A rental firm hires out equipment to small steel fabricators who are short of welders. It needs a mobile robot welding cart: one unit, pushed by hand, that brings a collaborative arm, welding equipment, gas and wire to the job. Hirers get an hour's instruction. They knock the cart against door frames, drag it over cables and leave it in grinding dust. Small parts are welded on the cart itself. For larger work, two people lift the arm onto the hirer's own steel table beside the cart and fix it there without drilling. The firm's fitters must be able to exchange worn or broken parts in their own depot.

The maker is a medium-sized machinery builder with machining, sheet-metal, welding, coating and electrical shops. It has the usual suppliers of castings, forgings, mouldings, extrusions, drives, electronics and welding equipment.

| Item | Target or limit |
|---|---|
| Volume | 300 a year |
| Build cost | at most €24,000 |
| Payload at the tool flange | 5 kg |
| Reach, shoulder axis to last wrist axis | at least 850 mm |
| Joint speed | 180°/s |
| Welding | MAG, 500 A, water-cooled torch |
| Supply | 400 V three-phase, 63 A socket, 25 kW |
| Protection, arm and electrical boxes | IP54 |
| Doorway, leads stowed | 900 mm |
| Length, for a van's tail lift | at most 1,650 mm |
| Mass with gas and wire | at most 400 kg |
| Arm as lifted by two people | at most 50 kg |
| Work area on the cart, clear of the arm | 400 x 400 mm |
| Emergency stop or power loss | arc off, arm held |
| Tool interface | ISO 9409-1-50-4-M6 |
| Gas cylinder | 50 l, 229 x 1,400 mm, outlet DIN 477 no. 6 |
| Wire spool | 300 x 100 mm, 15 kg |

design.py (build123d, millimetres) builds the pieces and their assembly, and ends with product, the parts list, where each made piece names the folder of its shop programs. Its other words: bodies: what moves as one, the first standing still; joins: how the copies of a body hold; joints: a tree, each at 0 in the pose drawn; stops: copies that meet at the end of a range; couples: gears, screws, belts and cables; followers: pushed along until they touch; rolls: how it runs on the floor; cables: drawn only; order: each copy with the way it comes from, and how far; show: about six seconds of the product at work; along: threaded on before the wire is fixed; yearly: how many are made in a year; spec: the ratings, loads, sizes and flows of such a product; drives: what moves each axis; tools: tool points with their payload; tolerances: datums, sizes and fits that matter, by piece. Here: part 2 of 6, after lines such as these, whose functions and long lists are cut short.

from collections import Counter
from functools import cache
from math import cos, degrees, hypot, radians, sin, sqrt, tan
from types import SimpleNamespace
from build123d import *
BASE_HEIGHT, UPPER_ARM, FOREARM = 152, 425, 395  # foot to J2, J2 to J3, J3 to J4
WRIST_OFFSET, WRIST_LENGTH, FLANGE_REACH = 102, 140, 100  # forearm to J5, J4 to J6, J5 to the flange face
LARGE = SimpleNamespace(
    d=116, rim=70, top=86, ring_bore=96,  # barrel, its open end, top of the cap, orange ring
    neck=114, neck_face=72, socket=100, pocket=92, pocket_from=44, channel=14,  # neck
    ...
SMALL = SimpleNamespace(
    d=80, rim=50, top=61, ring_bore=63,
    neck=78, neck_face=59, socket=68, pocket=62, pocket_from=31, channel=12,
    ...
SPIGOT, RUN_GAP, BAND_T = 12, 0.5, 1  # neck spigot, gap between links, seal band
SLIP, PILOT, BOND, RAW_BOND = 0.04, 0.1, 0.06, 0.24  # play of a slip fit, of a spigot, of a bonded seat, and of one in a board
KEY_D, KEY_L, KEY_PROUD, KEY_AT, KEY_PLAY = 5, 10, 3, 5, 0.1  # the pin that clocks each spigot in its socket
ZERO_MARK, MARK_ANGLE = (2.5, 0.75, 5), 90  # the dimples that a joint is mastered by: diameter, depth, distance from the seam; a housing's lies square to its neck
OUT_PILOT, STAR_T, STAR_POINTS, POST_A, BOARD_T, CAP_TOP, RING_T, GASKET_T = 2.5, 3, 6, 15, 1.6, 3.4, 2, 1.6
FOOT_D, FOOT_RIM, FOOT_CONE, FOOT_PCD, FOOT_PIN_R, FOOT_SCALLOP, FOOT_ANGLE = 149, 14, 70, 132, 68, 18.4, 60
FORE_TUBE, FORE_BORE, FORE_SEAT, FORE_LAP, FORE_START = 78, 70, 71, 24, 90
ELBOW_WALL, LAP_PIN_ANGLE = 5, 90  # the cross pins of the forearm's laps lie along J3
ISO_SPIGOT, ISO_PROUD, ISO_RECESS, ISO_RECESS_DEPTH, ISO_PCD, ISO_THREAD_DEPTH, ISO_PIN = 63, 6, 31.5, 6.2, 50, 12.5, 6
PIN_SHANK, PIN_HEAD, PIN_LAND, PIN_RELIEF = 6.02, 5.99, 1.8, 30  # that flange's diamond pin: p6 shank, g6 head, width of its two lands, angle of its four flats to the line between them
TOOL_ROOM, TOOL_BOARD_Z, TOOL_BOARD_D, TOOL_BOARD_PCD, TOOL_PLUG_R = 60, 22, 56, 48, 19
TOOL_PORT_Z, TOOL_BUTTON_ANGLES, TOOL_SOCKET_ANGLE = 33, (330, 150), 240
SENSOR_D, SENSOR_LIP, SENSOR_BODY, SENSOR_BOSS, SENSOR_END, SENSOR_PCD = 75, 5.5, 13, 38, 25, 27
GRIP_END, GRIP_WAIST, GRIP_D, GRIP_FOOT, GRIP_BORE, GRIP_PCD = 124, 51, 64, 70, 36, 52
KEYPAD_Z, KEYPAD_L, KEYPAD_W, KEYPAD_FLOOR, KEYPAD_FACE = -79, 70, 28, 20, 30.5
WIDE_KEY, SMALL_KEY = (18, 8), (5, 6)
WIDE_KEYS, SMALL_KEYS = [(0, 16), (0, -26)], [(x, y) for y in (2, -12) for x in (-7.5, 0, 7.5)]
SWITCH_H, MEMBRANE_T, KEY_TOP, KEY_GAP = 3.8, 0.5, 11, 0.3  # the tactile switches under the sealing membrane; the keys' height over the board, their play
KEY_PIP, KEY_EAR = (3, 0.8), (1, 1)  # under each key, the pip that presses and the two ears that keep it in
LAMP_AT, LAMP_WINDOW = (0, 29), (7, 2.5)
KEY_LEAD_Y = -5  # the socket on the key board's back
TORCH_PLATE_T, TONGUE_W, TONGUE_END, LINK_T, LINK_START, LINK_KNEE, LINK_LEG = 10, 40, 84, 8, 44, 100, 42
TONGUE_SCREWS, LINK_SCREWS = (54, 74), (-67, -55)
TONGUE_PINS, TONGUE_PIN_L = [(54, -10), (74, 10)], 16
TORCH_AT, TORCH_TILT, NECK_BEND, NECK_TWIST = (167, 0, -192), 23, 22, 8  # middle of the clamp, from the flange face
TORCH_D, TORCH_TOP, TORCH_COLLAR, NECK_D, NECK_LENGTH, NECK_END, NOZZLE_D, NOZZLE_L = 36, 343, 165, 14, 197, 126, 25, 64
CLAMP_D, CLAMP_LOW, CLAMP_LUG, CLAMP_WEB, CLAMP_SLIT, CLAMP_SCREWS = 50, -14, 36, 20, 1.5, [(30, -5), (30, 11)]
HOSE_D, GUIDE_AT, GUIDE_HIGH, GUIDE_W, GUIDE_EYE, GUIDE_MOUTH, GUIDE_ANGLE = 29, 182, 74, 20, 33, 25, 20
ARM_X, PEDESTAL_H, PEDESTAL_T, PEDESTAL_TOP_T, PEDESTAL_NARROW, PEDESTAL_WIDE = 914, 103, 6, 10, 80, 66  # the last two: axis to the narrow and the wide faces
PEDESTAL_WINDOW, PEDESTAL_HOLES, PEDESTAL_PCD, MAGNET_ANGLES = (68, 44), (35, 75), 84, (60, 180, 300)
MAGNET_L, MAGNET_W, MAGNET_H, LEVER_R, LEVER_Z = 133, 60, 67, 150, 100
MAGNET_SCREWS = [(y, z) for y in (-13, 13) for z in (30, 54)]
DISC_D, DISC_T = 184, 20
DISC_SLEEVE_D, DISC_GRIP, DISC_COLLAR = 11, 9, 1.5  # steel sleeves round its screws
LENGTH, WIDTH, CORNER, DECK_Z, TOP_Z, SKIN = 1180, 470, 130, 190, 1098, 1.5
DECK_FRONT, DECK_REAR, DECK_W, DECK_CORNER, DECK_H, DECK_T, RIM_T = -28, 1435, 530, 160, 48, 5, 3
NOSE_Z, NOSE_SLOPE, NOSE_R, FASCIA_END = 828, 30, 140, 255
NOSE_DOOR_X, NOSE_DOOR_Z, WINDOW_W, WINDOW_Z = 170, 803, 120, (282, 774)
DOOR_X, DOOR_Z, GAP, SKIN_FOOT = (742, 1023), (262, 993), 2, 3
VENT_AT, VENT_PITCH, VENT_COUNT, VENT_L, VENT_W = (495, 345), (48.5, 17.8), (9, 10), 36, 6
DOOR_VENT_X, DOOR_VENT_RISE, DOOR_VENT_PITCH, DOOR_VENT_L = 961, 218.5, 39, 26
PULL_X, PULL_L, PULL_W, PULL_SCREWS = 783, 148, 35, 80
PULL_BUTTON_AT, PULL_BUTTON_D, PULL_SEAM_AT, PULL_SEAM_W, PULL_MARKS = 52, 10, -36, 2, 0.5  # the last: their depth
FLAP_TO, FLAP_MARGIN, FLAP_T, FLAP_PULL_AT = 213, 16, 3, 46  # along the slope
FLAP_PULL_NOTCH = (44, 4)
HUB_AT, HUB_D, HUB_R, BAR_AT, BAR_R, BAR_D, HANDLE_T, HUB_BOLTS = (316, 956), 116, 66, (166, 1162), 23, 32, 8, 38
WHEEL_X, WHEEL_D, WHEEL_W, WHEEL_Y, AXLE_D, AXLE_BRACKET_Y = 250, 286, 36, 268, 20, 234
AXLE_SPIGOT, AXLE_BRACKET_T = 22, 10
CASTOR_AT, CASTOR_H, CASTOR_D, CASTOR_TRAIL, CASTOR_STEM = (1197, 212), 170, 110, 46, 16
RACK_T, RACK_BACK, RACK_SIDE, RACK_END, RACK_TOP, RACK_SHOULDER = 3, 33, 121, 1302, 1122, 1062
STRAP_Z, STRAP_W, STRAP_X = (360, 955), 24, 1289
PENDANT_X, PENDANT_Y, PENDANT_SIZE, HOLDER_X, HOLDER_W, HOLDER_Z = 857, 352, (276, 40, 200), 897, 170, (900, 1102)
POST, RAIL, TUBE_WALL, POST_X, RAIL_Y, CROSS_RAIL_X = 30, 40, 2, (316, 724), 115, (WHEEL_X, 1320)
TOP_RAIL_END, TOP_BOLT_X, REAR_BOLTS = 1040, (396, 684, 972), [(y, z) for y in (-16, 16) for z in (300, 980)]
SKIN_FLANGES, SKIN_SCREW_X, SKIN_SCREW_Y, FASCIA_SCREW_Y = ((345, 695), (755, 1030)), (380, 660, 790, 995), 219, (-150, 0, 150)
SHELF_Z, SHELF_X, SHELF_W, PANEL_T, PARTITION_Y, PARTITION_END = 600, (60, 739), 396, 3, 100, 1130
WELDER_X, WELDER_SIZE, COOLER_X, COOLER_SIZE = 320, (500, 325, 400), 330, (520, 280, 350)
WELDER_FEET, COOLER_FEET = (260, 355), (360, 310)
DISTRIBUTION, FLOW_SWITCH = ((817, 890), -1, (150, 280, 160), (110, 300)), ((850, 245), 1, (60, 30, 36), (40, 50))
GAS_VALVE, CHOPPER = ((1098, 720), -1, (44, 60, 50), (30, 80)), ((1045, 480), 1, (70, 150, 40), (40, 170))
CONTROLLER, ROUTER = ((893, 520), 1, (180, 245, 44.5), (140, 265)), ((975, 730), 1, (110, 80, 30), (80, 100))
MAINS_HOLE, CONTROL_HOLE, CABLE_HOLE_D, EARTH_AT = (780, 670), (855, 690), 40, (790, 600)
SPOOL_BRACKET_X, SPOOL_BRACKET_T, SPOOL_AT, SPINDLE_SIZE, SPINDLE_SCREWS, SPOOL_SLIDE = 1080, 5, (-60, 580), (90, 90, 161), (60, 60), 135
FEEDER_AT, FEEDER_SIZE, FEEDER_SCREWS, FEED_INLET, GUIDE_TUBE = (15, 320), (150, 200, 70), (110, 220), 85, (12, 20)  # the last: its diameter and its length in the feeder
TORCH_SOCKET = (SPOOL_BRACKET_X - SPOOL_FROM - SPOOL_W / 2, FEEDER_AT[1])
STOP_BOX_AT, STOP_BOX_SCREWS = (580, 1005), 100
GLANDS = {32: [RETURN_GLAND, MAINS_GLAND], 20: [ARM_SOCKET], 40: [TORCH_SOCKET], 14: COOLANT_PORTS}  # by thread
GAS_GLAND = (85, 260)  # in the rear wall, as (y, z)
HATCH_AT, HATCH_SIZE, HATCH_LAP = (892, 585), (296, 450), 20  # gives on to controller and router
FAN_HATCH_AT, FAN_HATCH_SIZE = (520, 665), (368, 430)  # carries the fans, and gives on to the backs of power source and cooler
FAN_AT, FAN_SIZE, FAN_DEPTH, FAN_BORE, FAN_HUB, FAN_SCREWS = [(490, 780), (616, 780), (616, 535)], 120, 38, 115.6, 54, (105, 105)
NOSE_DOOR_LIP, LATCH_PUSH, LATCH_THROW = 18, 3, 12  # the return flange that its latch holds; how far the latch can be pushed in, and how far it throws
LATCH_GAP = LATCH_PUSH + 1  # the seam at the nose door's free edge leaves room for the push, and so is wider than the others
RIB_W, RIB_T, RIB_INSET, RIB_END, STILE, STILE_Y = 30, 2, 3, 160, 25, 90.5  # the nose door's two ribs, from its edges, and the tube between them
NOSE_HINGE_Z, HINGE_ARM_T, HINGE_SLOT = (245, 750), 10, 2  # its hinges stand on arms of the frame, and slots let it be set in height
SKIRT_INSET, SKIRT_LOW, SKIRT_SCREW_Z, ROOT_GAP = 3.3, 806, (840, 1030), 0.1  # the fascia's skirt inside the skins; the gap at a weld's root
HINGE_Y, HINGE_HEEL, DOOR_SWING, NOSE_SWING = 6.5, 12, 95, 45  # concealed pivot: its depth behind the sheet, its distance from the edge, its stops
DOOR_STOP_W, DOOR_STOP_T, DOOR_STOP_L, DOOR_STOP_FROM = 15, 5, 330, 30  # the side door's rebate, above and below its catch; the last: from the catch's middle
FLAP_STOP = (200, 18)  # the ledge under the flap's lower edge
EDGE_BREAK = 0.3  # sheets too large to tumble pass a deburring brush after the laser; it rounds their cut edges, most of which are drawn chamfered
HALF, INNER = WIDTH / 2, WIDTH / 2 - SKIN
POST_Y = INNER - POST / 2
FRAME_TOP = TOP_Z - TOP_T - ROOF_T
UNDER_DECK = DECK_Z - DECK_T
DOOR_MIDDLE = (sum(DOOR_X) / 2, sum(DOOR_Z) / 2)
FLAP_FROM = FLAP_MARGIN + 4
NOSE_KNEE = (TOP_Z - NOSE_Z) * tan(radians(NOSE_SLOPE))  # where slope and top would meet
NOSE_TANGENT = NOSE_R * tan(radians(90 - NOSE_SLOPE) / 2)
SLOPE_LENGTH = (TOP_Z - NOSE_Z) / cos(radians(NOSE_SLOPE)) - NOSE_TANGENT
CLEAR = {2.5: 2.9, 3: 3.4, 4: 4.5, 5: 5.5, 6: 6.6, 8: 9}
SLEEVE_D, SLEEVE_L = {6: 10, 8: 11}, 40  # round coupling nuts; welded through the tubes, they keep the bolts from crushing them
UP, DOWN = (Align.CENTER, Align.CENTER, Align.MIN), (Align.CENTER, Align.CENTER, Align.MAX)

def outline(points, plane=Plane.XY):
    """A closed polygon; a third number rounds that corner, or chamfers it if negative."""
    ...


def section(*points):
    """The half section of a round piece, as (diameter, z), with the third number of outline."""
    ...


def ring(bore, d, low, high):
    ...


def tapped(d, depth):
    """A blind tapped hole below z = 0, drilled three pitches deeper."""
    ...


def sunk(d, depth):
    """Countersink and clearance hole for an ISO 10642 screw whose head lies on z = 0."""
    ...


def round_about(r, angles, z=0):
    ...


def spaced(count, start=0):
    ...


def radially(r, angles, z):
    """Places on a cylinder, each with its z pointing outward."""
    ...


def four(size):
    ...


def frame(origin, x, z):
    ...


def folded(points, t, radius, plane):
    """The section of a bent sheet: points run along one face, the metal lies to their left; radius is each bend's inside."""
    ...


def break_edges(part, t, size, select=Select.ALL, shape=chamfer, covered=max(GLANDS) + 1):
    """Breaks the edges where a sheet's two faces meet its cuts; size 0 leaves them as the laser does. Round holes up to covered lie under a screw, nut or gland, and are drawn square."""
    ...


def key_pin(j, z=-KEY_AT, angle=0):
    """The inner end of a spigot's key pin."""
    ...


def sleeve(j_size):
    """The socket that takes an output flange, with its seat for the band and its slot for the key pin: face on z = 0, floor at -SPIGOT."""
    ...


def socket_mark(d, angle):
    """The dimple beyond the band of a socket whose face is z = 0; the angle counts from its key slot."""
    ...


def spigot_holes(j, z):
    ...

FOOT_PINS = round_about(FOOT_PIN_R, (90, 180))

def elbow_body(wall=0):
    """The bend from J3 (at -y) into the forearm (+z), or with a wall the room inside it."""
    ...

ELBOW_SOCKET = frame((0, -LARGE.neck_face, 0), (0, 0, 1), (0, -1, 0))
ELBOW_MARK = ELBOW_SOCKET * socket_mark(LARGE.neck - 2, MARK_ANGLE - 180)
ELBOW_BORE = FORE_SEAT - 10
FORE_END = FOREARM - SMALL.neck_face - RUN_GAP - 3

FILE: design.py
LAP_PINS = [radially(FORE_TUBE / 2 - KEY_L, [LAP_PIN_ANGLE], z)[0] for z in (FORE_START + FORE_LAP / 2, FORE_END - FORE_LAP / 2)]


def elbow_room():
    """The cored room, which narrows under the socket's floor and inside the spigot."""
    with BuildPart() as room:
        add(elbow_body(ELBOW_WALL))
        with Locations(ELBOW_SOCKET):
            add(ring(LARGE.pocket, LARGE.d, -SPIGOT - 5, 0), mode=Mode.SUBTRACT)
            add(ring(0, LARGE.pocket, -SPIGOT - 6, 0))
        add(ring(ELBOW_BORE, FORE_TUBE, FORE_START - 6, FORE_START + 1), mode=Mode.SUBTRACT)
        add(ring(0, ELBOW_BORE, FORE_START - 7, FORE_START + FORE_LAP))
    return room.part


def make_elbow():
    with BuildPart() as part:
        add(elbow_body())
        revolve(section((0, FORE_START), (FORE_SEAT - BOND, FORE_START), (FORE_SEAT - BOND, FORE_START + FORE_LAP, -0.5), (0, FORE_START + FORE_LAP)), Axis.Z)
        add(elbow_room(), mode=Mode.SUBTRACT)
        with Locations(ELBOW_SOCKET):
            add(sleeve("large"))
        with Locations(LAP_PINS[0]):
            Hole(KEY_D / 2, KEY_L)
        with Locations(ELBOW_MARK):
            Hole(ZERO_MARK[0] / 2, ZERO_MARK[1])
    return part.part


GUIDE_SCREWS = radially(FORE_TUBE / 2 + 4, (-GUIDE_ANGLE, GUIDE_ANGLE), GUIDE_AT)


def make_forearm_tube():
    low, high, lap = FORE_START, FORE_END, FORE_LAP + 1
    with BuildPart() as part:
        revolve(section((FORE_SEAT, low, -0.5), (FORE_TUBE, low), (FORE_TUBE, high), (FORE_SEAT, high, -0.5), (FORE_SEAT, high - lap), (FORE_BORE, high - lap),
                        (FORE_BORE, low + lap), (FORE_SEAT, low + lap)), Axis.Z)
        with Locations(GUIDE_SCREWS):
            Hole(2, 12)
        with Locations(LAP_PINS):
            Hole(KEY_D / 2, KEY_L + 1)
    return part.part


def make_forearm_ring():
    """Bonded and pinned into the tube; wrist 1 slides over its spigot."""
    end, spigot, bore = FOREARM - SMALL.neck_face + SPIGOT, SMALL.socket - PILOT, 54
    with BuildPart() as part:
        revolve(section((FORE_SEAT - 6, FORE_END - FORE_LAP), (FORE_SEAT - BOND, FORE_END - FORE_LAP, -0.5), (FORE_SEAT - BOND, FORE_END), (FORE_TUBE, FORE_END),
                        (FORE_TUBE, FORE_END + 3), (spigot, FORE_END + 3), (spigot, end, -0.5), (bore, end), (bore, FORE_END - 2), (FORE_SEAT - 6, FORE_END - 2)), Axis.Z)
        with Locations(spigot_holes(SMALL, end - SPIGOT / 2)):
            Hole(SMALL.radial[0] / 2, 8)
        with Locations(key_pin(SMALL, end - SPIGOT + KEY_AT), Rot(0, 0, -LAP_PIN_ANGLE) * LAP_PINS[1]):
            Hole(KEY_D / 2, KEY_L)
    return part.part


def make_hose_guide():
    """A saddle on the forearm (z along it) with an eye that the torch hose slides through."""
    with BuildPart() as part:
        with BuildSketch(Plane.XY.offset(GUIDE_AT - GUIDE_W / 2)) as eye:
            Circle(FORE_TUBE / 2 + 4)
            add(outline([(0, 0), (80, -80 * tan(radians(GUIDE_ANGLE + 8))), (80, 80 * tan(radians(GUIDE_ANGLE + 8)))]), mode=Mode.INTERSECT)
            with Locations((FORE_TUBE / 2 + 10, 0)):
                Rectangle(20, 10)
            with Locations((GUIDE_HIGH, 0)):
                Circle(GUIDE_EYE / 2 + 3)
            fillet([v for v in eye.vertices() if abs(abs(v.Y) - 5) < 0.01], 3.2)
            with Locations((GUIDE_HIGH, 0)):
                Circle(GUIDE_EYE / 2, mode=Mode.SUBTRACT)
                Rectangle(GUIDE_MOUTH, GUIDE_EYE, align=(Align.CENTER, Align.MIN), mode=Mode.SUBTRACT)  # the hose is pressed in from the far side
            Circle(FORE_TUBE / 2, mode=Mode.SUBTRACT)
        extrude(amount=GUIDE_W)
        with Locations([p * Pos(0, 0, -0.3) for p in GUIDE_SCREWS]):
            add(sunk(4, 5), mode=Mode.SUBTRACT)
    return part.part


# ---------------------------------------------------------------- tool: z = 0 is the flange's face, +z toward the wrist, +x toward the torch
TOOL_TOP = FLANGE_REACH + SMALL.out
ISO_HOLES = round_about(ISO_PCD / 2, spaced(4, 45))
TOOL_BOARD_SCREWS = round_about(TOOL_BOARD_PCD / 2, (0, 180), TOOL_BOARD_Z)
TOOL_PORTS = radially(SMALL.d / 2 - 2, (*TOOL_BUTTON_ANGLES, TOOL_SOCKET_ANGLE), TOOL_PORT_Z)
TOOL_MARK = Pos(0, 0, TOOL_TOP) * socket_mark(SMALL.d, MARK_ANGLE - 180)


def make_tool_flange():
    floor = TOOL_TOP - SPIGOT
    with BuildPart() as part:
        revolve(section((0, ISO_RECESS_DEPTH), (ISO_RECESS, ISO_RECESS_DEPTH), (ISO_RECESS, 0, -0.3), (ISO_SPIGOT, 0, -0.5), (ISO_SPIGOT, ISO_PROUD), (SMALL.d, ISO_PROUD, -0.8),
                        (SMALL.d, floor), (TOOL_ROOM, floor), (TOOL_ROOM, TOOL_BOARD_Z), (TOOL_BOARD_PCD - 8, TOOL_BOARD_Z), (TOOL_BOARD_PCD - 8, TOOL_BOARD_Z - 8), (0, TOOL_BOARD_Z - 8)), Axis.Z)
        with Locations((0, 0, TOOL_TOP)):
            add(sleeve("small"))
        with Locations([p * Rot(180, 0, 0) for p in ISO_HOLES]):
            add(tapped(6, ISO_THREAD_DEPTH), mode=Mode.SUBTRACT)
        with Locations((ISO_PCD / 2, 0, 0)):
            Cylinder(ISO_PIN / 2, ISO_PIN, align=UP, mode=Mode.SUBTRACT)
        with Locations(TOOL_BOARD_SCREWS):
            add(tapped(2.5, 5.5), mode=Mode.SUBTRACT)
        with Locations(TOOL_PORTS):
            Cylinder(6, 3, align=UP, mode=Mode.SUBTRACT)
            Hole(4, 10)
        with Locations(TOOL_MARK):
            Hole(ZERO_MARK[0] / 2, ZERO_MARK[1])
    return part.part


def make_tool_board():
    with BuildPart() as part:
        with BuildSketch():
            Circle(TOOL_BOARD_D / 2)
            with PolarLocations(TOOL_BOARD_PCD / 2, 2):
                Circle(1.35, mode=Mode.SUBTRACT)
        extrude(amount=BOARD_T)
    return part.part


def make_flange_button():
    with BuildPart() as part:
        revolve(section((0, -9), (8, -9), (8, 0), (11, 0), (11, 1.5), (7, 1.5), (7, 2.2, 0.5), (0, 2.2)), Axis.Z)
    return part.part


def make_tool_socket():
    with BuildPart() as part:
        revolve(section((0, -9), (8, -9), (8, 0), (11, 0), (11, 3), (8, 3), (8, 9), (5.5, 9), (5.5, 3), (0, 3)), Axis.Z)
    return part.part


def make_tool_pin():
    """Its round shank is pressed into the flange. The spigot centres the sensor, so the head only clocks it: its lands face along the pitch circle, and it is relieved toward the axis."""
    land = sqrt(PIN_HEAD ** 2 - PIN_LAND ** 2) / 2
    with BuildPart() as part:
        revolve(section((0, -ISO_PIN), (PIN_HEAD, -ISO_PIN, -0.6), (PIN_HEAD, 0), (PIN_SHANK, 0), (PIN_SHANK, ISO_PIN, -0.6), (0, ISO_PIN)), Axis.Z)
        for s in (-1, 1):
            flats = [(PIN_LAND / 2, -land), (PIN_LAND / 2 + land * tan(radians(PIN_RELIEF)), 0), (PIN_LAND / 2, land), (ISO_PIN, land), (ISO_PIN, -land)]
            extrude(outline([(s * x, y) for x, y in flats]), amount=-ISO_PIN, mode=Mode.SUBTRACT)
    return part.part


def make_force_sensor():
    with BuildPart() as part:
        revolve(section((0, 0), (ISO_SPIGOT + SLIP, 0), (ISO_SPIGOT + SLIP, SENSOR_LIP), (SENSOR_D, SENSOR_LIP), (SENSOR_D, -3), (GRIP_D + 2, -SENSOR_BODY), (SENSOR_BOSS, -SENSOR_BODY),
                        (SENSOR_BOSS, -SENSOR_END, -0.5), (0, -SENSOR_END)), Axis.Z)
        with Locations([p * Pos(0, 0, -SENSOR_BODY) * Rot(180, 0, 0) for p in ISO_HOLES]):
            CounterBoreHole(CLEAR[6] / 2, 5.5, 7, SENSOR_BODY)
        with Locations((ISO_PCD / 2, 0, 0)):
            Cylinder(ISO_PIN / 2 + 0.02, 6.5, align=DOWN, mode=Mode.SUBTRACT)
        with Locations(round_about(SENSOR_PCD / 2, spaced(4, 45), -SENSOR_END)):
            Cylinder(2, 8, align=UP, mode=Mode.SUBTRACT)
    return part.part


KEYPAD = frame((KEYPAD_FLOOR, 0, KEYPAD_Z), (0, 1, 0), (1, 0, 0))
GRIP_HOLES = round_about(GRIP_PCD / 2, spaced(4, 45), -GRIP_END)


def make_grip():
    top, web = -SENSOR_BODY - 0.5, -SENSOR_END - 6
    with BuildPart() as part:
        revolve(section((SENSOR_BOSS + SLIP, top, -0.5), (GRIP_D, top), (GRIP_D, top - 1), (GRIP_WAIST - 2, -25, 10), (GRIP_D, -62, 80), (GRIP_D, -GRIP_END + 12, 15),
                        (GRIP_FOOT, -GRIP_END + 3), (GRIP_FOOT, -GRIP_END), (GRIP_BORE, -GRIP_END), (GRIP_BORE, web), (12, web), (12, -SENSOR_END), (SENSOR_BOSS + SLIP, -SENSOR_END)), Axis.Z)
        with Locations(round_about(SENSOR_PCD / 2, spaced(4, 45), -SENSOR_END)):
            Hole(CLEAR[4] / 2, 6)
        with Locations([p * Rot(180, 0, 0) for p in GRIP_HOLES]):
            add(tapped(5, 11.5), mode=Mode.SUBTRACT)
        with BuildSketch(Plane(KEYPAD)):
            RectangleRounded(KEYPAD_W, KEYPAD_L, 5)
        extrude(amount=20, mode=Mode.SUBTRACT)
        with Locations(KEYPAD * Pos(0, KEY_LEAD_Y)):  # way for the keys' lead
            Hole(5, 4)
    return part.part


def make_key_board():
    with BuildPart() as part:
        with BuildSketch():
            RectangleRounded(KEYPAD_W - 1, KEYPAD_L - 1, 5)
        extrude(amount=BOARD_T)
    return part.part


KEY_SEAT, BEZEL_WALL = SWITCH_H + MEMBRANE_T, 1.4


def bezel_plan(inset):
    with BuildSketch() as plan:
        RectangleRounded(KEYPAD_W - 0.6 - 2 * inset, KEYPAD_L - 0.6 - 2 * inset, 5 - inset)
    return plan.sketch


def make_key_bezel():
    """It stands on the board's rim. The membrane is bonded to its ceiling, all round each key's pocket."""
    high = KEYPAD_FACE - KEYPAD_FLOOR - BOARD_T
    with BuildPart() as part:
        extrude(bezel_plan(0), amount=high)
        extrude(bezel_plan(BEZEL_WALL), amount=KEY_SEAT, mode=Mode.SUBTRACT)
        for ear, top in ((0, high), (KEY_EAR[0], KEY_SEAT + KEY_PIP[1] + KEY_EAR[1] + KEY_GAP)):
            with BuildSketch():
                for size, places in ((WIDE_KEY, WIDE_KEYS), (SMALL_KEY, SMALL_KEYS)):
                    with Locations(places):
                        RectangleRounded(size[0] + 2 * KEY_GAP, size[1] + 2 * (ear + KEY_GAP), 1.6 + KEY_GAP)
            extrude(amount=top, mode=Mode.SUBTRACT)
        with BuildSketch():
            with Locations(LAMP_AT):
                SlotOverall(*LAMP_WINDOW)
        extrude(amount=high, mode=Mode.SUBTRACT)
    return part.part


def make_key_membrane():
    """It shuts all eight pockets, and the keys press their switches through it. Its one hole lies under the lamp's potted window"""
    with BuildPart() as part:
        with BuildSketch():
            add(bezel_plan(BEZEL_WALL + KEY_GAP))
            with Locations(LAMP_AT):
                SlotOverall(*LAMP_WINDOW, mode=Mode.SUBTRACT)
        extrude(amount=MEMBRANE_T)
    return part.part


def key(size):
    """z = 0 is the membrane's top."""
    with BuildPart() as part:
        with BuildSketch():
            RectangleRounded(0.6 * size[0], KEY_PIP[0], 1)
        extrude(amount=KEY_PIP[1])
        for ear, high in (KEY_EAR, (0, KEY_TOP - KEY_SEAT - KEY_PIP[1])):
            with BuildSketch(Plane.XY.offset(KEY_PIP[1])):
                RectangleRounded(size[0], size[1] + 2 * ear, 1.6)
            extrude(amount=high)
    return part.part


def make_wide_key():
    return key(WIDE_KEY)


def make_small_key():
    return key(SMALL_KEY)


def make_key_switch():
    with BuildPart() as part:
        Box(4.5, 4.5, SWITCH_H - 0.8, align=UP)
        Cylinder(1.25, SWITCH_H, align=UP)
    return part.part


def make_torch_plate():
    with BuildPart() as part:
        with BuildSketch() as plate:
            Circle(GRIP_FOOT / 2 + 1)
            with Locations((TONGUE_END / 2, 0)):
                RectangleRounded(TONGUE_END, TONGUE_W, 5)
            fillet([v for v in plate.vertices() if abs(hypot(v.X, v.Y) - GRIP_FOOT / 2 - 1) < 0.01 and abs(abs(v.Y) - TONGUE_W / 2) < 0.01], 10)
            with Locations([(x, 0) for x in TONGUE_SCREWS]):
                Circle(3, mode=Mode.SUBTRACT)
            with Locations(TONGUE_PINS):
                Circle(KEY_D / 2, mode=Mode.SUBTRACT)
        extrude(amount=-TORCH_PLATE_T)
        with Locations([p * Rot(180, 0, 0) for p in round_about(GRIP_PCD / 2, spaced(4, 45), -TORCH_PLATE_T)]):
            add(sunk(5, TORCH_PLATE_T), mode=Mode.SUBTRACT)
    return part.part


TORCH = Pos(TORCH_AT) * Rot(0, TORCH_TILT, 0)  # z runs up the torch's body
LINK_UNDER = -GRIP_END - TORCH_PLATE_T - LINK_T
LINK_SEAT = (TORCH.inverse() * Pos(LINK_KNEE, 0, LINK_UNDER)).position.Z  # the link's underside, measured up the torch


def make_torch_link():
    leg = (LINK_KNEE + LINK_LEG * cos(radians(TORCH_TILT)), LINK_UNDER - LINK_LEG * sin(radians(TORCH_TILT)))
    with BuildPart() as part:
        extrude(folded([(LINK_START, LINK_UNDER), (LINK_KNEE, LINK_UNDER), leg], LINK_T, 2 * LINK_T, Plane.XZ), amount=TONGUE_W / 2 - 4, both=True)
        with Locations([(x, 0, LINK_UNDER + LINK_T) for x in TONGUE_SCREWS]):
            Hole(CLEAR[6] / 2, LINK_T)
        with Locations([(*p, LINK_UNDER + LINK_T) for p in TONGUE_PINS]):
            Hole(KEY_D / 2, LINK_T)
        with Locations([TORCH * Pos(x, 0, LINK_SEAT + LINK_T) for x in LINK_SCREWS]):
            add(sunk(5, LINK_T), mode=Mode.SUBTRACT)
    return part.part


CLAMP_ROOT = LINK_SCREWS[0] - 7
CLAMP_SLOPE = [(CLAMP_ROOT, LINK_SEAT - 15), (-36, CLAMP_LOW)]
CLAMP_HOLES = [Pos(x, CLAMP_WEB / 2, z) * Rot(-90, 0, 0) for x, z in CLAMP_SCREWS]
TORCH_PIN = radially(TORCH_D / 2 - KEY_PROUD, [90], 0)[0]  # sets the torch's depth and the way that its neck points


def make_torch_clamp():
    """A slit collar on a web; two screws draw it shut round the torch."""
    with BuildPart() as part:
        with BuildSketch(Plane.XY.offset(CLAMP_LOW)) as plan:
            Circle(CLAMP_D / 2)
            with Locations(((CLAMP_ROOT + CLAMP_LUG) / 2, 0)):
                RectangleRounded(CLAMP_LUG - CLAMP_ROOT, CLAMP_WEB, 2)
            fillet([v for v in plan.vertices() if abs(hypot(v.X, v.Y) - CLAMP_D / 2) < 0.01 and abs(abs(v.Y) - CLAMP_WEB / 2) < 0.01], 5.5)
            Circle(TORCH_D / 2, mode=Mode.SUBTRACT)
            Rectangle(CLAMP_D, CLAMP_SLIT, align=(Align.MIN, Align.CENTER), mode=Mode.SUBTRACT)
        extrude(amount=LINK_SEAT - CLAMP_LOW)
        extrude(outline([*CLAMP_SLOPE, (CLAMP_ROOT, CLAMP_LOW)], Plane.XZ), amount=CLAMP_WEB, both=True, mode=Mode.SUBTRACT)
        with Locations([(x, 0, LINK_SEAT) for x in LINK_SCREWS]):
            add(tapped(5, 9.5), mode=Mode.SUBTRACT)
        with Locations(CLAMP_HOLES):
            Hole(2, CLAMP_WEB)
            Hole(CLEAR[4] / 2, CLAMP_WEB / 2)
        with Locations(TORCH_PIN):
            Hole(KEY_D / 2, KEY_L + 1)
    return part.part


def make_torch_body():
    with BuildPart() as part:
        revolve(section((NECK_D, CLAMP_LOW), (TORCH_D, CLAMP_LOW), (TORCH_D, TORCH_COLLAR - 10), (TORCH_D + 7, TORCH_COLLAR - 7), (TORCH_D + 7, TORCH_COLLAR + 7),
                        (TORCH_D + 3, TORCH_COLLAR + 12), (TORCH_D + 3, TORCH_TOP, -1), (HOSE_D, TORCH_TOP), (HOSE_D, TORCH_TOP - 30), (6, TORCH_TOP - 30), (6, 0), (NECK_D, 0)), Axis.Z)
        with Locations((0, 0, TORCH_COLLAR)), PolarLocations(TORCH_D / 2 + 7, 10):  # flutes of the union nut
            Cylinder(5, 20, mode=Mode.SUBTRACT)
        with BuildSketch(Plane.XZ.offset(KEY_PROUD + 0.3 - TORCH_D / 2)):  # keyway
            with Locations((0, CLAMP_LOW - KEY_PLAY / 2)):
                SlotCenterToCenter(-2 * CLAMP_LOW, KEY_D + KEY_PLAY, rotation=90)
        extrude(amount=-KEY_L, mode=Mode.SUBTRACT)
    return part.part


NOZZLE = Rot(0, 0, NECK_TWIST) * Pos(0, 0, -NECK_LENGTH) * Rot(0, NECK_BEND, 0) * Pos(0, 0, -NECK_END)  # z = 0 is the nozzle's mouth


def make_torch_neck():
    """The bent neck, with the gas diffuser and contact tip at its end."""
    end = (NOZZLE * Pos(0, 0, NOZZLE_L - 20)).position
    with BuildPart() as part:
        with BuildLine() as path:
            FilletPolyline((0, 0, 0), (0, 0, -NECK_LENGTH), end, radius=50)
        with BuildSketch():
            Circle(NECK_D / 2)
        sweep(path=path.line)
        with Locations(NOZZLE):
            add(ring(1.4, 8, 1, NOZZLE_L - 19))
    return part.part


def make_torch_nozzle():
    with BuildPart() as part:
        revolve(section((16, 0), (20, 0), (NOZZLE_D, 16), (NOZZLE_D, NOZZLE_L - 6, 3), (NECK_D + 3, NOZZLE_L), (NECK_D, NOZZLE_L), (NECK_D, NOZZLE_L - 18), (20, NOZZLE_L - 18),
                        (20, 16)), Axis.Z)
    return part.part


# ---------------------------------------------------------------- magnetic base: z = 0 is the steel that it stands on
PEDESTAL_FOOT = 2  # the plates stand clear, so that the magnets bear
PEDESTAL_UNDER = PEDESTAL_H - PEDESTAL_TOP_T
NARROW_W = 2 * (2 * PEDESTAL_WIDE - PEDESTAL_NARROW - PEDESTAL_T) / sqrt(3)  # the plates' inner corners meet
WIDE_W = 2 * (2 * PEDESTAL_NARROW - PEDESTAL_WIDE - PEDESTAL_T) / sqrt(3)
DISC_SCREWS = round_about(PEDESTAL_PCD / 2, spaced(6, 30))


def make_pedestal_top():
    with BuildPart() as part:
        with BuildSketch(Plane.XY.offset(PEDESTAL_UNDER)):
            RegularPolygon(PEDESTAL_NARROW - 2, 3, major_radius=False)
            RegularPolygon(PEDESTAL_WIDE - 2, 3, major_radius=False, rotation=60, mode=Mode.INTERSECT)
            with Locations(DISC_SCREWS):
                Circle(4, mode=Mode.SUBTRACT)
        extrude(amount=PEDESTAL_TOP_T)
    return part.part


def make_pedestal_window_plate():
    """Lies flat: y is its height."""
    with BuildPart() as part:
        extrude(outline([(-WIDE_W / 2, PEDESTAL_FOOT), (WIDE_W / 2, PEDESTAL_FOOT), (WIDE_W / 2, MAGNET_H + 5), (WIDE_W / 2 - 14, PEDESTAL_UNDER), (14 - WIDE_W / 2, PEDESTAL_UNDER),
                         (-WIDE_W / 2, MAGNET_H + 5)]), amount=PEDESTAL_T)
        with BuildSketch():
            with Locations((0, 42)):
                RectangleRounded(*PEDESTAL_WINDOW, 9)
            with Locations([(s * PEDESTAL_HOLES[0], PEDESTAL_HOLES[1]) for s in (-1, 1)]):
                Circle(2.5)
        extrude(amount=PEDESTAL_T, mode=Mode.SUBTRACT)
    return part.part


def make_pedestal_magnet_plate():
    with BuildPart() as part:
        extrude(outline([(-NARROW_W / 2, PEDESTAL_FOOT), (NARROW_W / 2, PEDESTAL_FOOT), (NARROW_W / 2, PEDESTAL_UNDER), (-NARROW_W / 2, PEDESTAL_UNDER)]), amount=PEDESTAL_T)
        with Locations(MAGNET_SCREWS):
            Hole(CLEAR[6] / 2)
    return part.part


def make_magnet():
    end = PEDESTAL_NARROW + MAGNET_L
    with BuildPart() as part:
        extrude(outline([(PEDESTAL_NARROW, -MAGNET_W / 2), (end, -MAGNET_W / 2, -16), (end, MAGNET_W / 2, -16), (PEDESTAL_NARROW, MAGNET_W / 2)]), amount=MAGNET_H)
        with Locations([Pos(PEDESTAL_NARROW, y, z) * Rot(0, 90, 0) for y, z in MAGNET_SCREWS]):
            Cylinder(3, 12, align=UP, mode=Mode.SUBTRACT)
        with Locations([Pos(end - 21, s * MAGNET_W / 2, z) * Rot(-s * 90, 0, 0) for s in (-1, 1) for z in (10, 45)]):  # heads of the end cover's screws
            add(ring(4.5, 6, -1, 0), mode=Mode.SUBTRACT)
        with Locations((LEVER_R, 0, 0)):  # the rotor's shaft, whose key turns half a turn between two faces
            add(ring(0, 18.2, 40, MAGNET_H), mode=Mode.SUBTRACT)
            with BuildSketch(Plane.XY.offset(44.9)):
                with Locations((LEVER_R, 0)):
                    Circle(15)
                with Locations((LEVER_R - 13, 0)):
                    Rectangle(20, 40, mode=Mode.SUBTRACT)
            extrude(amount=8.2, mode=Mode.SUBTRACT)
    return part.part


def make_magnet_lever():
    with BuildPart() as part:
        Cylinder(9, LEVER_Z - 40.1, align=DOWN)
        with Locations((0, 7, 49 - LEVER_Z)):
            Box(6, 14, 8)
        with Locations(Rot(-90, 0, 0)):
            add(revolve(section((0, -16), (20, -16, 4), (20, 35), (27, 45), (27, 135, 6), (0, 135)), Axis.Z, mode=Mode.PRIVATE))
    return part.part


DISC_BUSHES = round_about(FOOT_PCD / 2, spaced(4, 45))


def make_insulating_disc():
    """Keeps the welding current out of the arm."""
    with BuildPart() as part:
        Cylinder(DISC_D / 2, DISC_T, align=UP)
        with Locations([p * Pos(0, 0, DISC_T) for p in DISC_SCREWS]):
            CounterBoreHole(DISC_SLEEVE_D / 2, 9, DISC_T - DISC_GRIP, DISC_T)
        with Locations([p * Rot(180, 0, 0) for p in DISC_BUSHES]):
            CounterBoreHole(6, 10.5, 7, DISC_T)
        with Locations([p * Pos(0, 0, DISC_T) for p in FOOT_PINS]):
            Hole(4, 11)
    return part.part


def make_disc_sleeve():
    top = DISC_GRIP + DISC_COLLAR
    with BuildPart() as part:
        revolve(section((8.4, 0), (DISC_SLEEVE_D, 0, -0.3), (DISC_SLEEVE_D, DISC_GRIP), (16, DISC_GRIP), (16, top), (8.4, top)), Axis.Z)
    return part.part


def make_threaded_bush():
    """Flush with the disc, so that the foot is bolted to steel."""
    with BuildPart() as part:
        revolve(section((8, 4), (20, 4), (20, 7), (12, 7), (12, DISC_T), (8, DISC_T)), Axis.Z)
    return part.part

# ---------------------------------------------------------------- frame
def deck_plan(inset):
    with BuildSketch() as plan:
        with Locations(((DECK_FRONT + DECK_REAR) / 2, 0)):
            RectangleRounded(DECK_REAR - DECK_FRONT - 2 * inset, DECK_W - 2 * inset, DECK_CORNER - inset)
    return plan.sketch


SKIN_SCREWS = [(x, s * SKIN_SCREW_Y) for s in (-1, 1) for x in SKIN_SCREW_X]
COOLER_SCREWS = [(COOLER_X + x, y) for x, y in four(COOLER_FEET)]
WELDER_SCREWS = [(WELDER_X + 60 + x, y) for x, y in four(WELDER_FEET)]
RACK_SCREWS = [(STRAP_X + 1, s * (RACK_SIDE + 20)) for s in (-1, 1)]


def make_deck_plate(edge_break=EDGE_BREAK):
    with BuildPart() as part:
        extrude(Pos(0, 0, UNDER_DECK) * deck_plan(RIM_T + 0.2), amount=DECK_T)
        with Locations(SKIN_SCREWS):
            Hole(3)
        with Locations(COOLER_SCREWS + RACK_SCREWS):
            Hole(2.5)
        break_edges(part, DECK_T, edge_break)
    return part.part


def make_deck_rim(edge_break=EDGE_BREAK):
    side = DECK_W / 2
    with BuildPart() as part:
        extrude(folded([(DECK_REAR, 0.25), (DECK_REAR, side), (DECK_FRONT, side), (DECK_FRONT, -side), (DECK_REAR, -side), (DECK_REAR, -0.25)], RIM_T, DECK_CORNER - RIM_T,
                       Plane.XY.offset(DECK_Z - DECK_H)), amount=DECK_H)
        with BuildSketch(Plane.XZ):  # the axles pass here
            with Locations((WHEEL_X, WHEEL_D / 2 - 5)):
                SlotCenterToCenter(10, AXLE_D + 8, rotation=90)
        extrude(amount=DECK_W, both=True, mode=Mode.SUBTRACT)
        break_edges(part, RIM_T, edge_break)
    return part.part


def box_tube(width, high, length, holes=(), wall=TUBE_WALL):
    """Rectangular tube along z from 0; each hole is (diameter, place) and goes through both walls."""
    with BuildPart() as part:
        with BuildSketch():
            RectangleRounded(width, high, wall + 1)
            RectangleRounded(width - 2 * wall, high - 2 * wall, 1, mode=Mode.SUBTRACT)
        extrude(amount=length)
        for d, place in holes:
            with Locations(place):
                Hole(d / 2)
    return part.part


def across_x(y, z):
    return Pos(0, y, z) * Rot(0, 90, 0)


def across_y(x, z):
    return Pos(x, 0, z) * Rot(90, 0, 0)


POST_LENGTH, CROSS_LENGTH = FRAME_TOP - POST - DECK_Z, 2 * POST_Y - POST
REAR_POST_X, HEAD_WAY = LENGTH - SKIN - POST / 2, 11


def make_deck_rail():
    return box_tube(RAIL, RAIL, CROSS_RAIL_X[1] - CROSS_RAIL_X[0] - RAIL)


def make_deck_cross_rail():
    return box_tube(RAIL, RAIL, 2 * AXLE_BRACKET_Y)


def with_head_ways(length, places, holes=()):
    """A square tube with screws in its front wall, whose heads pass through the rear wall."""
    with BuildPart() as part:
        add(box_tube(POST, POST, length, [*holes, *((CLEAR[5], p) for p in places)]))
        with Locations(places):
            Cylinder(HEAD_WAY / 2, POST, align=UP, mode=Mode.SUBTRACT)
    return part.part


def make_front_post():
    return with_head_ways(POST_LENGTH, [across_x(0, z - DECK_Z) for z in SKIRT_SCREW_Z], [(SLEEVE_D[8] + 0.2, across_y(0, HUB_AT[1] - DECK_Z + s * HUB_BOLTS)) for s in (-1, 1)])


def make_middle_post():
    return box_tube(POST, POST, POST_LENGTH)


def make_door_stop():
    """Flat bar, welded on edge to the middle post; the shut side door lies against it."""
    with BuildPart() as part:
        with BuildSketch():
            Rectangle(DOOR_STOP_W, DOOR_STOP_T)
        extrude(amount=DOOR_STOP_L / 2, both=True)
    return part.part


def make_rear_post():
    return box_tube(POST, 2 * POST, FRAME_TOP - DECK_Z, [(SLEEVE_D[6] + 0.2, across_x(y, z - DECK_Z)) for y, z in REAR_BOLTS])


def make_top_rail():
    return box_tube(POST, POST, TOP_RAIL_END - FASCIA_END, [(SLEEVE_D[6] + 0.2, across_x(0, x - FASCIA_END)) for x in TOP_BOLT_X])


def make_cross_rail():
    return box_tube(POST, POST, CROSS_LENGTH)


def make_fascia_rail():
    return with_head_ways(CROSS_LENGTH, [across_x(0, CROSS_LENGTH / 2 + y) for y in FASCIA_SCREW_Y])


def make_tie_rail():
    return box_tube(POST, POST, REAR_POST_X - POST / 2 - TOP_RAIL_END)


POST_FRONT, NOSE_PIVOT = POST_X[0] - POST / 2, (NOSE_DOOR_X - GAP / 2 - HINGE_HEEL, INNER - HINGE_Y)


def make_hinge_arm():
    """Reaches forward from the far front post; a nose hinge is welded on its top, which is z = 0."""
    start, inner, outer = NOSE_PIVOT[0] + 18, INNER - POST, INNER - 3
    with BuildPart() as part:
        extrude(outline([(start, inner, 3), (POST_FRONT, inner), (POST_FRONT, outer), (start, outer)]), amount=-HINGE_ARM_T)
    return part.part


def make_axle_bracket():
    """Lies flat about the axle: y is up."""
    top = UNDER_DECK - WHEEL_D / 2
    with BuildPart() as part:
        extrude(outline([(-60, top), (-60, top - 12), (-20, -26, 14), (20, -26, 14), (60, top - 12), (60, top)]), amount=AXLE_BRACKET_T)
        Hole(AXLE_SPIGOT / 2 + 0.25)
    return part.part


WHEEL_HUB = 28  # width over the wheel's bearings


def make_stub_axle():
    """z = 0 is the shoulder that the wheel runs against."""
    end = AXLE_BRACKET_Y - WHEEL_Y
    with BuildPart() as part:
        revolve(section((0, end), (AXLE_SPIGOT, end, -1), (AXLE_SPIGOT, end + AXLE_BRACKET_T), (AXLE_D + 6, end + AXLE_BRACKET_T), (AXLE_D + 6, 0), (AXLE_D - SLIP, 0),
                        (AXLE_D - SLIP, WHEEL_HUB + 0.3, -0.8), (0, WHEEL_HUB + 0.3)), Axis.Z)
        with Locations((0, 0, WHEEL_HUB + 0.3)):
            add(tapped(6, 14), mode=Mode.SUBTRACT)
    return part.part


def make_castor_pad():
    """Lies about the castor's stem, and reaches from the rail (-y) to the rim."""
    inner, outer = RAIL_Y + RAIL / 2 - CASTOR_AT[1], DECK_W / 2 - RIM_T - 0.2 - CASTOR_AT[1]
    with BuildPart() as part:
        extrude(outline([(-35, inner, -6), (35, inner, -6), (35, outer, -6), (-35, outer, -6)]), amount=UNDER_DECK - CASTOR_H)
        Hole(CASTOR_STEM / 2)
    return part.part


def make_shelf():
    with BuildPart() as part:
        with BuildSketch(Plane.XY.offset(SHELF_Z)):
            with Locations((sum(SHELF_X) / 2, 0)):
                RectangleRounded(SHELF_X[1] - SHELF_X[0], SHELF_W, 20)
            with Locations((SHELF_X[1] - 100, 0)):  # for the coolant hoses, the cooler's lead and the return lead
                RectangleRounded(70, 240, 20, mode=Mode.SUBTRACT)
            with Locations(WELDER_SCREWS):
                Circle(2.5, mode=Mode.SUBTRACT)
        extrude(amount=PANEL_T)
    return part.part


def on_partition(unit):
    """The place of a unit: its back on the partition, z pointing away from it, y up."""
    (x, z), side = unit[:2]
    return frame((x, PARTITION_Y + PANEL_T * (side > 0), z), (-side, 0, 0), (0, side, 0))


PARTITION_UNITS = (DISTRIBUTION, CONTROLLER, ROUTER, GAS_VALVE, CHOPPER, FLOW_SWITCH)


def make_partition():
    start = POST_X[1] + POST / 2
    with BuildPart() as part:
        with BuildSketch(Plane.XZ.offset(-PARTITION_Y)):
            add(outline([(start, DECK_Z), (PARTITION_END, DECK_Z), (PARTITION_END, FRAME_TOP - POST), (start, FRAME_TOP - POST)]))
            with Locations([(unit[0][0] + x, unit[0][1] + y) for unit in PARTITION_UNITS for x, y in four(unit[3])] + [EARTH_AT]):
                Circle(2, mode=Mode.SUBTRACT)
            with Locations(MAINS_HOLE, CONTROL_HOLE, TORCH_SOCKET):
                Circle(CABLE_HOLE_D / 2, mode=Mode.SUBTRACT)
        extrude(amount=-PANEL_T)
    return part.part


def make_spool_bracket():
    """Stands in the corner of deck and partition, and carries spindle and feeder."""
    edge, top = SPOOL_AT[0] - 55, SPOOL_AT[1] + 60
    with BuildPart() as part:
        with BuildSketch(Plane.YZ.offset(SPOOL_BRACKET_X)):
            add(outline([(edge, DECK_Z), (PARTITION_Y, DECK_Z), (PARTITION_Y, top), (edge, top, 20)]))
            for middle, screws in ((SPOOL_AT, SPINDLE_SCREWS), (FEEDER_AT, FEEDER_SCREWS)):
                with Locations(middle), Locations(four(screws)):
                    Circle(2, mode=Mode.SUBTRACT)
        extrude(amount=SPOOL_BRACKET_T)
    return part.part


# ---------------------------------------------------------------- skins
def nose_height(x, under=0):
    """The top edge of the cabinet, x behind its nose, or a line that runs so far under it."""
    start = NOSE_KNEE + NOSE_TANGENT
    if x <= SLOPE_LENGTH * sin(radians(NOSE_SLOPE)) + under * cos(radians(NOSE_SLOPE)):
        return NOSE_Z + x / tan(radians(NOSE_SLOPE)) - under / sin(radians(NOSE_SLOPE))
    return TOP_Z - NOSE_R + sqrt((NOSE_R - under) ** 2 - max(start - x, 0) ** 2)


def above_nose(inset=0, under=0):
    """What is cut off the near corner of a sheet that runs round the nose, square to the sheet."""
    faces = []
    for a in range(0, 91, 5):
        plane = Plane((CORNER, CORNER - HALF, 0), x_dir=(-cos(radians(a)), -sin(radians(a)), 0), z_dir=(-sin(radians(a)), cos(radians(a)), 0))
        low = nose_height(CORNER - (CORNER - inset) * cos(radians(a)), under)
        faces.append(outline([(CORNER - 10, low), (CORNER + 10, low), (CORNER + 10, TOP_Z + 20), (CORNER - 10, TOP_Z + 20)], plane))
    with BuildPart() as cutter:
        loft(faces)
    return cutter.part


NEAR_SIDE = Plane.XZ.offset(HALF)


@cache
def skin_blank(edge_break):
    """What both skins share, drawn as the near one. No stock sheet goes all round, so they meet in a joint at nose and rear"""
    low, start = DECK_Z + SKIN_FOOT, NOSE_KNEE + NOSE_TANGENT
    with BuildPart() as part:
        extrude(folded([(0, -0.25), (0, -HALF), (LENGTH, -HALF), (LENGTH, -0.25)], SKIN, CORNER - SKIN, Plane.XY.offset(low)), amount=TOP_Z - low)
        with Locations((-1, -HALF - 1, low)):
            Box(NOSE_DOOR_X + 1 + GAP / 2, WIDTH, NOSE_DOOR_Z + GAP / 2 - low, align=Align.MIN, mode=Mode.SUBTRACT)
        with Locations((-5, CORNER - HALF, NOSE_Z)):
            Box(10, HALF, TOP_Z, align=Align.MIN, mode=Mode.SUBTRACT)
        add(above_nose(), mode=Mode.SUBTRACT)
        with BuildSketch(NEAR_SIDE):
            with Locations((CORNER, TOP_Z - NOSE_R)):
                Rectangle(start - CORNER, NOSE_R + 20, align=Align.MIN)
            with Locations((start, TOP_Z - NOSE_R)):
                Circle(NOSE_R, mode=Mode.SUBTRACT)
        extrude(amount=-SKIN, mode=Mode.SUBTRACT)
        break_edges(part, SKIN, edge_break, shape=fillet)
        with BuildSketch(NEAR_SIDE):
            with Locations(VENT_AT), GridLocations(*VENT_PITCH, *VENT_COUNT):
                SlotOverall(VENT_L, VENT_W)
            with Locations([(HUB_AT[0], HUB_AT[1] + s * HUB_BOLTS) for s in (-1, 1)]):
                Circle(CLEAR[8] / 2 + 0.5)
        extrude(amount=-SKIN, mode=Mode.SUBTRACT)
        break_edges(part, SKIN, edge_break, Select.LAST)
        for x0, x1 in SKIN_FLANGES:
            with BuildPart() as flange:
                extrude(folded([(-HALF, low + 5), (-HALF, DECK_Z), (28 - HALF, DECK_Z)], SKIN, SKIN, Plane.YZ.offset(x0)), amount=x1 - x0)
                break_edges(flange, SKIN, edge_break)
        with Locations([(x, -SKIN_SCREW_Y, DECK_Z + SKIN) for x in SKIN_SCREW_X]):
            Hole(3.2, SKIN)
        with Locations([Pos(LENGTH, y, z) * Rot(0, 90, 0) for y, z in REAR_BOLTS if y < 0]):
            Hole(4, SKIN)
    return part.part


def make_near_skin(edge_break=EDGE_BREAK):
    with BuildPart() as part:
        add(skin_blank(edge_break))
        with BuildSketch(NEAR_SIDE):
            with Locations(DOOR_MIDDLE):
                RectangleRounded(DOOR_X[1] - DOOR_X[0] + GAP, DOOR_Z[1] - DOOR_Z[0] + GAP, 3)
        extrude(amount=-SKIN, mode=Mode.SUBTRACT)
        break_edges(part, SKIN, edge_break, Select.LAST)
    return part.part


HOLDER_SCREWS = [(HOLDER_X + x, HOLDER_Z[0] - 40 + z) for x, z in four((100, 36))]
STOP_SCREWS = [(STOP_BOX_AT[0] + s * STOP_BOX_SCREWS / 2, STOP_BOX_AT[1]) for s in (-1, 1)]
HATCHES = [(HATCH_AT, HATCH_SIZE), (FAN_HATCH_AT, FAN_HATCH_SIZE)]
GAS_INLET = frame((LENGTH, *GAS_GLAND), (0, 1, 0), (1, 0, 0))


def hatch_screws(size):
    return [(x * (size[0] - HATCH_LAP) / 2, z * (size[1] - HATCH_LAP) / 2) for x in (-1, 1) for z in (-1, 0, 1)]


def make_far_skin(edge_break=EDGE_BREAK):
    with BuildPart() as part:
        add(mirror(skin_blank(edge_break), Plane.XZ, mode=Mode.PRIVATE))
        with BuildSketch(Plane.XZ.offset(-HALF)):
            with Locations(HOLDER_SCREWS):
                Circle(3.2)
            with Locations(STOP_SCREWS):
                Circle(CLEAR[4] / 2)
            with Locations(STOP_BOX_AT):
                Circle(5)
            for d, places in GLANDS.items():
                with Locations(places):
                    Circle(d / 2 + 0.25)
            for middle, size in HATCHES:
                with Locations(middle):
                    RectangleRounded(size[0] - 2 * HATCH_LAP, size[1] - 2 * HATCH_LAP, 10)
                    with Locations(hatch_screws(size)):
                        Circle(3.2)
        extrude(amount=SKIN, mode=Mode.SUBTRACT)
        break_edges(part, SKIN, edge_break, Select.LAST)
        with Locations(GAS_INLET):
            Hole(10.25, SKIN)
    return part.part


def hatch(size, edge_break, fans=()):
    with BuildPart() as part:
        with BuildSketch():
            RectangleRounded(*size, 12)
            with Locations(hatch_screws(size)):
                Circle(3, mode=Mode.SUBTRACT)
            for fan in fans:
                with Locations(fan):
                    Circle(FAN_BORE / 2, mode=Mode.SUBTRACT)
                    with Locations(four(FAN_SCREWS)):
                        Circle(3, mode=Mode.SUBTRACT)
        extrude(amount=SKIN)
        break_edges(part, SKIN, edge_break)
    return part.part


def make_service_hatch(edge_break=EDGE_BREAK):
    return hatch(HATCH_SIZE, edge_break)


def make_fan_hatch(edge_break=EDGE_BREAK):
    """Lies flat about its middle: y is down."""
    return hatch(FAN_HATCH_SIZE, edge_break, [(x - FAN_HATCH_AT[0], FAN_HATCH_AT[1] - z) for x, z in FAN_AT])


NOSE = Plane.YZ
NOSE_HINGES, LATCH_X = [Pos(*NOSE_PIVOT, z) for z in NOSE_HINGE_Z], NOSE_DOOR_X + GAP / 2 - LATCH_GAP
RIB_Z = (DECK_Z + SKIN_FOOT + RIB_INSET, NOSE_DOOR_Z - GAP / 2 - RIB_INSET - RIB_T)
HINGE_SCREWS = [frame((-12, HINGE_Y, z), (1, 0, 0), (0, 1, 0)) for z in (12, 28)]
WINDOW_MIDDLE, WINDOW_H, TAPE_T = (0, sum(WINDOW_Z) / 2), WINDOW_Z[1] - WINDOW_Z[0], 1


def make_nose_door(edge_break=EDGE_BREAK):
    end, low = NOSE_DOOR_X - GAP / 2, DECK_Z + SKIN_FOOT
    with BuildPart() as part:
        extrude(folded([(end, HALF), (0, HALF), (0, -HALF), (LATCH_X, -HALF), (LATCH_X, NOSE_DOOR_LIP - HALF)], SKIN, (CORNER - SKIN, CORNER - SKIN, SKIN), Plane.XY.offset(low)),
                amount=NOSE_DOOR_Z - GAP / 2 - low)
        with BuildSketch(NOSE):
            with Locations(WINDOW_MIDDLE):
                SlotOverall(WINDOW_H, WINDOW_W, rotation=90)
        extrude(amount=SKIN, mode=Mode.SUBTRACT)
        with BuildSketch([Plane(h * p) for h in NOSE_HINGES for p in HINGE_SCREWS]):
            SlotCenterToCenter(HINGE_SLOT, CLEAR[4], rotation=90)
        extrude(amount=SKIN, mode=Mode.SUBTRACT)
        break_edges(part, SKIN, edge_break)
    return part.part


def make_nose_door_rib():
    """Keeps the door's curve, and leads its twist into the stile."""
    inset = SKIN + ROOT_GAP
    with BuildPart() as part:
        extrude(folded([(RIB_END, HALF - inset), (inset, HALF - inset), (inset, inset - HALF), (RIB_END, inset - HALF)], RIB_W, CORNER - inset - RIB_W, Plane.XY), amount=RIB_T)
    return part.part


def make_nose_door_stile():
    """A closed section beside the window, from rib to rib: the open sheet alone would twist and drop."""
    return box_tube(STILE, STILE, RIB_Z[1] - RIB_Z[0] - RIB_T)


def make_window_tape():
    with BuildPart() as part:
        with BuildSketch():
            SlotOverall(WINDOW_H + 30, WINDOW_W + 30, rotation=90)
            SlotOverall(WINDOW_H + 4, WINDOW_W + 4, rotation=90, mode=Mode.SUBTRACT)
        extrude(amount=TAPE_T)
    return part.part


def make_nose_window():
    with BuildPart() as part:
        with BuildSketch():
            SlotOverall(WINDOW_H + 30, WINDOW_W + 30, rotation=90)
        extrude(amount=2)
    return part.part


def make_side_door(edge_break=EDGE_BREAK):
    """Lies flat about its middle, its outside on z = 0."""
    with BuildPart() as part:
        with BuildSketch():
            RectangleRounded(DOOR_X[1] - DOOR_X[0] - GAP, DOOR_Z[1] - DOOR_Z[0] - GAP, 2)
            with Locations([(DOOR_VENT_X - DOOR_MIDDLE[0], s * DOOR_VENT_RISE) for s in (-1, 1)]), GridLocations(DOOR_VENT_PITCH, VENT_PITCH[1], 2, VENT_COUNT[1]):
                SlotOverall(DOOR_VENT_L, VENT_W, mode=Mode.SUBTRACT)
            with Locations([(PULL_X - DOOR_MIDDLE[0], s * PULL_SCREWS / 2) for s in (-1, 1)]):
                Circle(CLEAR[4] / 2, mode=Mode.SUBTRACT)
        extrude(amount=-SKIN)
        break_edges(part, SKIN, edge_break)
    return part.part


def make_door_pull():
    with BuildPart() as part:
        with BuildSketch():
            SlotOverall(PULL_L, PULL_W, rotation=90)
        extrude(amount=3)
        with BuildSketch():
            SlotOverall(PULL_L - 24, 14, rotation=90)
        extrude(amount=12)
        with BuildSketch(Plane.XY.offset(12)):  # round button and cross seam of its face
            with Locations((0, PULL_BUTTON_AT)):
                Circle(PULL_BUTTON_D / 2)
            with Locations((0, PULL_SEAM_AT)):
                Rectangle(PULL_W, PULL_SEAM_W)
        extrude(amount=-PULL_MARKS, mode=Mode.SUBTRACT)
        with Locations([Pos(0, s * PULL_SCREWS / 2) * Rot(180, 0, 0) for s in (-1, 1)]):
            add(tapped(4, 8), mode=Mode.SUBTRACT)
    return part.part


SLOPE = Plane((0, 0, NOSE_Z), x_dir=(0, -1, 0), z_dir=(-cos(radians(NOSE_SLOPE)), 0, sin(radians(NOSE_SLOPE))))  # y runs up the fascia


def slope_plan(inset):
    """The outside of the skins where the slope cuts them, drawn inset further in, in the plane of the slope."""
    stretch = 1 / sin(radians(NOSE_SLOPE))
    with BuildSketch() as plan:
        with Locations([(s * (HALF - CORNER), CORNER * stretch) for s in (-1, 1)]):
            Ellipse(CORNER - inset, CORNER * stretch - max(inset, (SKIN + 0.5) * stretch))
        with Locations((0, CORNER * stretch)):
            Rectangle(WIDTH - 2 * CORNER, 2 * (CORNER * stretch - max(inset, (SKIN + 0.5) * stretch)))
    return plan.sketch


def flap_plan(grow):
    with BuildSketch() as plan:
        add(slope_plan(FLAP_FROM - grow))
        with Locations((0, (FLAP_TO + grow) / 2)):
            Rectangle(WIDTH, FLAP_TO + grow, mode=Mode.INTERSECT)
        fillet(plan.vertices().group_by(Axis.Y)[-1], 4 + grow)
    return plan.sketch


def make_fascia(edge_break=EDGE_BREAK):
    half = INNER - 1.3
    with BuildPart() as part:
        extrude(folded([(FASCIA_END, TOP_Z - 42), (FASCIA_END, TOP_Z), (NOSE_KNEE, TOP_Z), (0, NOSE_Z)], SKIN, (SKIN, NOSE_R - SKIN), Plane.XZ), amount=half, both=True)
        with BuildSketch(SLOPE):
            with Locations((0, SLOPE_LENGTH / 2 - 2)):
                Rectangle(WIDTH, SLOPE_LENGTH)
            add(slope_plan(SKIN + 0.5), mode=Mode.SUBTRACT)
            add(flap_plan(GAP))
        extrude(amount=-SKIN, mode=Mode.SUBTRACT)
        for s in (-1, 1):
            with Locations((FASCIA_END, s * HALF, TOP_Z - SKIN - 2)):  # the rear flange ends short of the top rails
                Box(10, 2 * (HALF - CROSS_LENGTH / 2), 50, align=DOWN, mode=Mode.SUBTRACT)
        with Locations([Pos(FASCIA_END, y, FRAME_TOP - POST / 2) * Rot(0, 90, 0) for y in FASCIA_SCREW_Y]):
            Hole(3.2, SKIN)
        break_edges(part, SKIN, edge_break)
    return part.part


SKIRT_SCREWS = [frame((POST_FRONT, s * POST_Y, z), (0, 1, 0), (1, 0, 0)) for s in (-1, 1) for z in SKIRT_SCREW_Z]


def make_fascia_skirt():
    """Runs round the nose inside the skins, is welded under the fascia's rim all along, and is screwed to both front posts"""
    side, under, start = HALF - SKIRT_INSET, SKIN + ROOT_GAP, NOSE_KNEE + NOSE_TANGENT
    with BuildPart() as part:
        extrude(folded([(SKIRT_INSET, 0), (SKIRT_INSET, -side), (POST_FRONT, -side), (POST_FRONT, POST - INNER)], SKIN, (CORNER - SKIRT_INSET - SKIN, SKIN), Plane.XY.offset(SKIRT_LOW)),
                amount=TOP_Z - under - SKIRT_LOW)
        with Locations((0, CORNER - HALF, nose_height(SKIRT_INSET, under))):
            Box(10, HALF, TOP_Z, align=Align.MIN, mode=Mode.SUBTRACT)
        add(above_nose(SKIRT_INSET, under), mode=Mode.SUBTRACT)
        with BuildSketch(NEAR_SIDE):
            with Locations((CORNER, TOP_Z - NOSE_R)):
                Rectangle(start - CORNER, NOSE_R, align=Align.MIN)
            with Locations((start, TOP_Z - NOSE_R)):
                Circle(NOSE_R - under, mode=Mode.SUBTRACT)
            with Locations((FASCIA_END - 7, FRAME_TOP - POST - 4)):  # passes under the top rail
                RectangleRounded(100, 100, 4, align=Align.MIN)
        extrude(amount=-2 * POST, mode=Mode.SUBTRACT)
        with Locations(SKIRT_SCREWS[:2]):
            Hole(3.2, SKIN)
        mirror(about=Plane.XZ)
    return part.part


FLAP_PULL_SCREWS = [(s * 25, FLAP_PULL_AT) for s in (-1, 1)]


def make_flap():
    """Smoked cover of the power source's panel; its inside lies on z = 0."""
    with BuildPart() as part:
        extrude(flap_plan(0), amount=FLAP_T)
        with Locations(FLAP_PULL_SCREWS):
            Hole(CLEAR[4] / 2)
    return part.part


def make_flap_stop():
    """Lapped under the fascia's rim; rim and shut flap lie on z = 0."""
    with BuildPart() as part:
        with BuildSketch():
            RectangleRounded(*FLAP_STOP, 2)
        extrude(amount=-SKIN)
    return part.part


def flap_pull_notch():
    """The finger's notch in the middle of the lip."""
    with BuildSketch() as notch:
        with Locations((0, FLAP_PULL_NOTCH[1] - 11)):
            RectangleRounded(FLAP_PULL_NOTCH[0], 14, 4, align=(Align.CENTER, Align.MAX))
    return notch.sketch


def make_flap_pull():
    with BuildPart() as part:
        extrude(outline([(-11, 0), (3, 0), (3, 8, 3.2), (11, 8, 1), (11, 13, 3), (-11, 13, 6)], Plane((0, 0, 0), x_dir=(0, -1, 0), z_dir=(-1, 0, 0))), amount=46, both=True)
        extrude(flap_pull_notch(), amount=13, mode=Mode.SUBTRACT)
        with Locations([Pos(x, 4) * Rot(180, 0, 0) for x, y in FLAP_PULL_SCREWS]):
            add(tapped(4, 8.5), mode=Mode.SUBTRACT)
    return part.part


TOP_BOLTS = [(x, s * POST_Y) for s in (-1, 1) for x in TOP_BOLT_X]


def top_plan():
    edge, end = INNER - 0.5, LENGTH - SKIN - 0.5
    with BuildSketch() as plan:
        add(outline([(FASCIA_END + 0.5, -edge), (end, -edge, CORNER - SKIN - 0.5), (end, edge, CORNER - SKIN - 0.5), (FASCIA_END + 0.5, edge)]))
    return plan.sketch
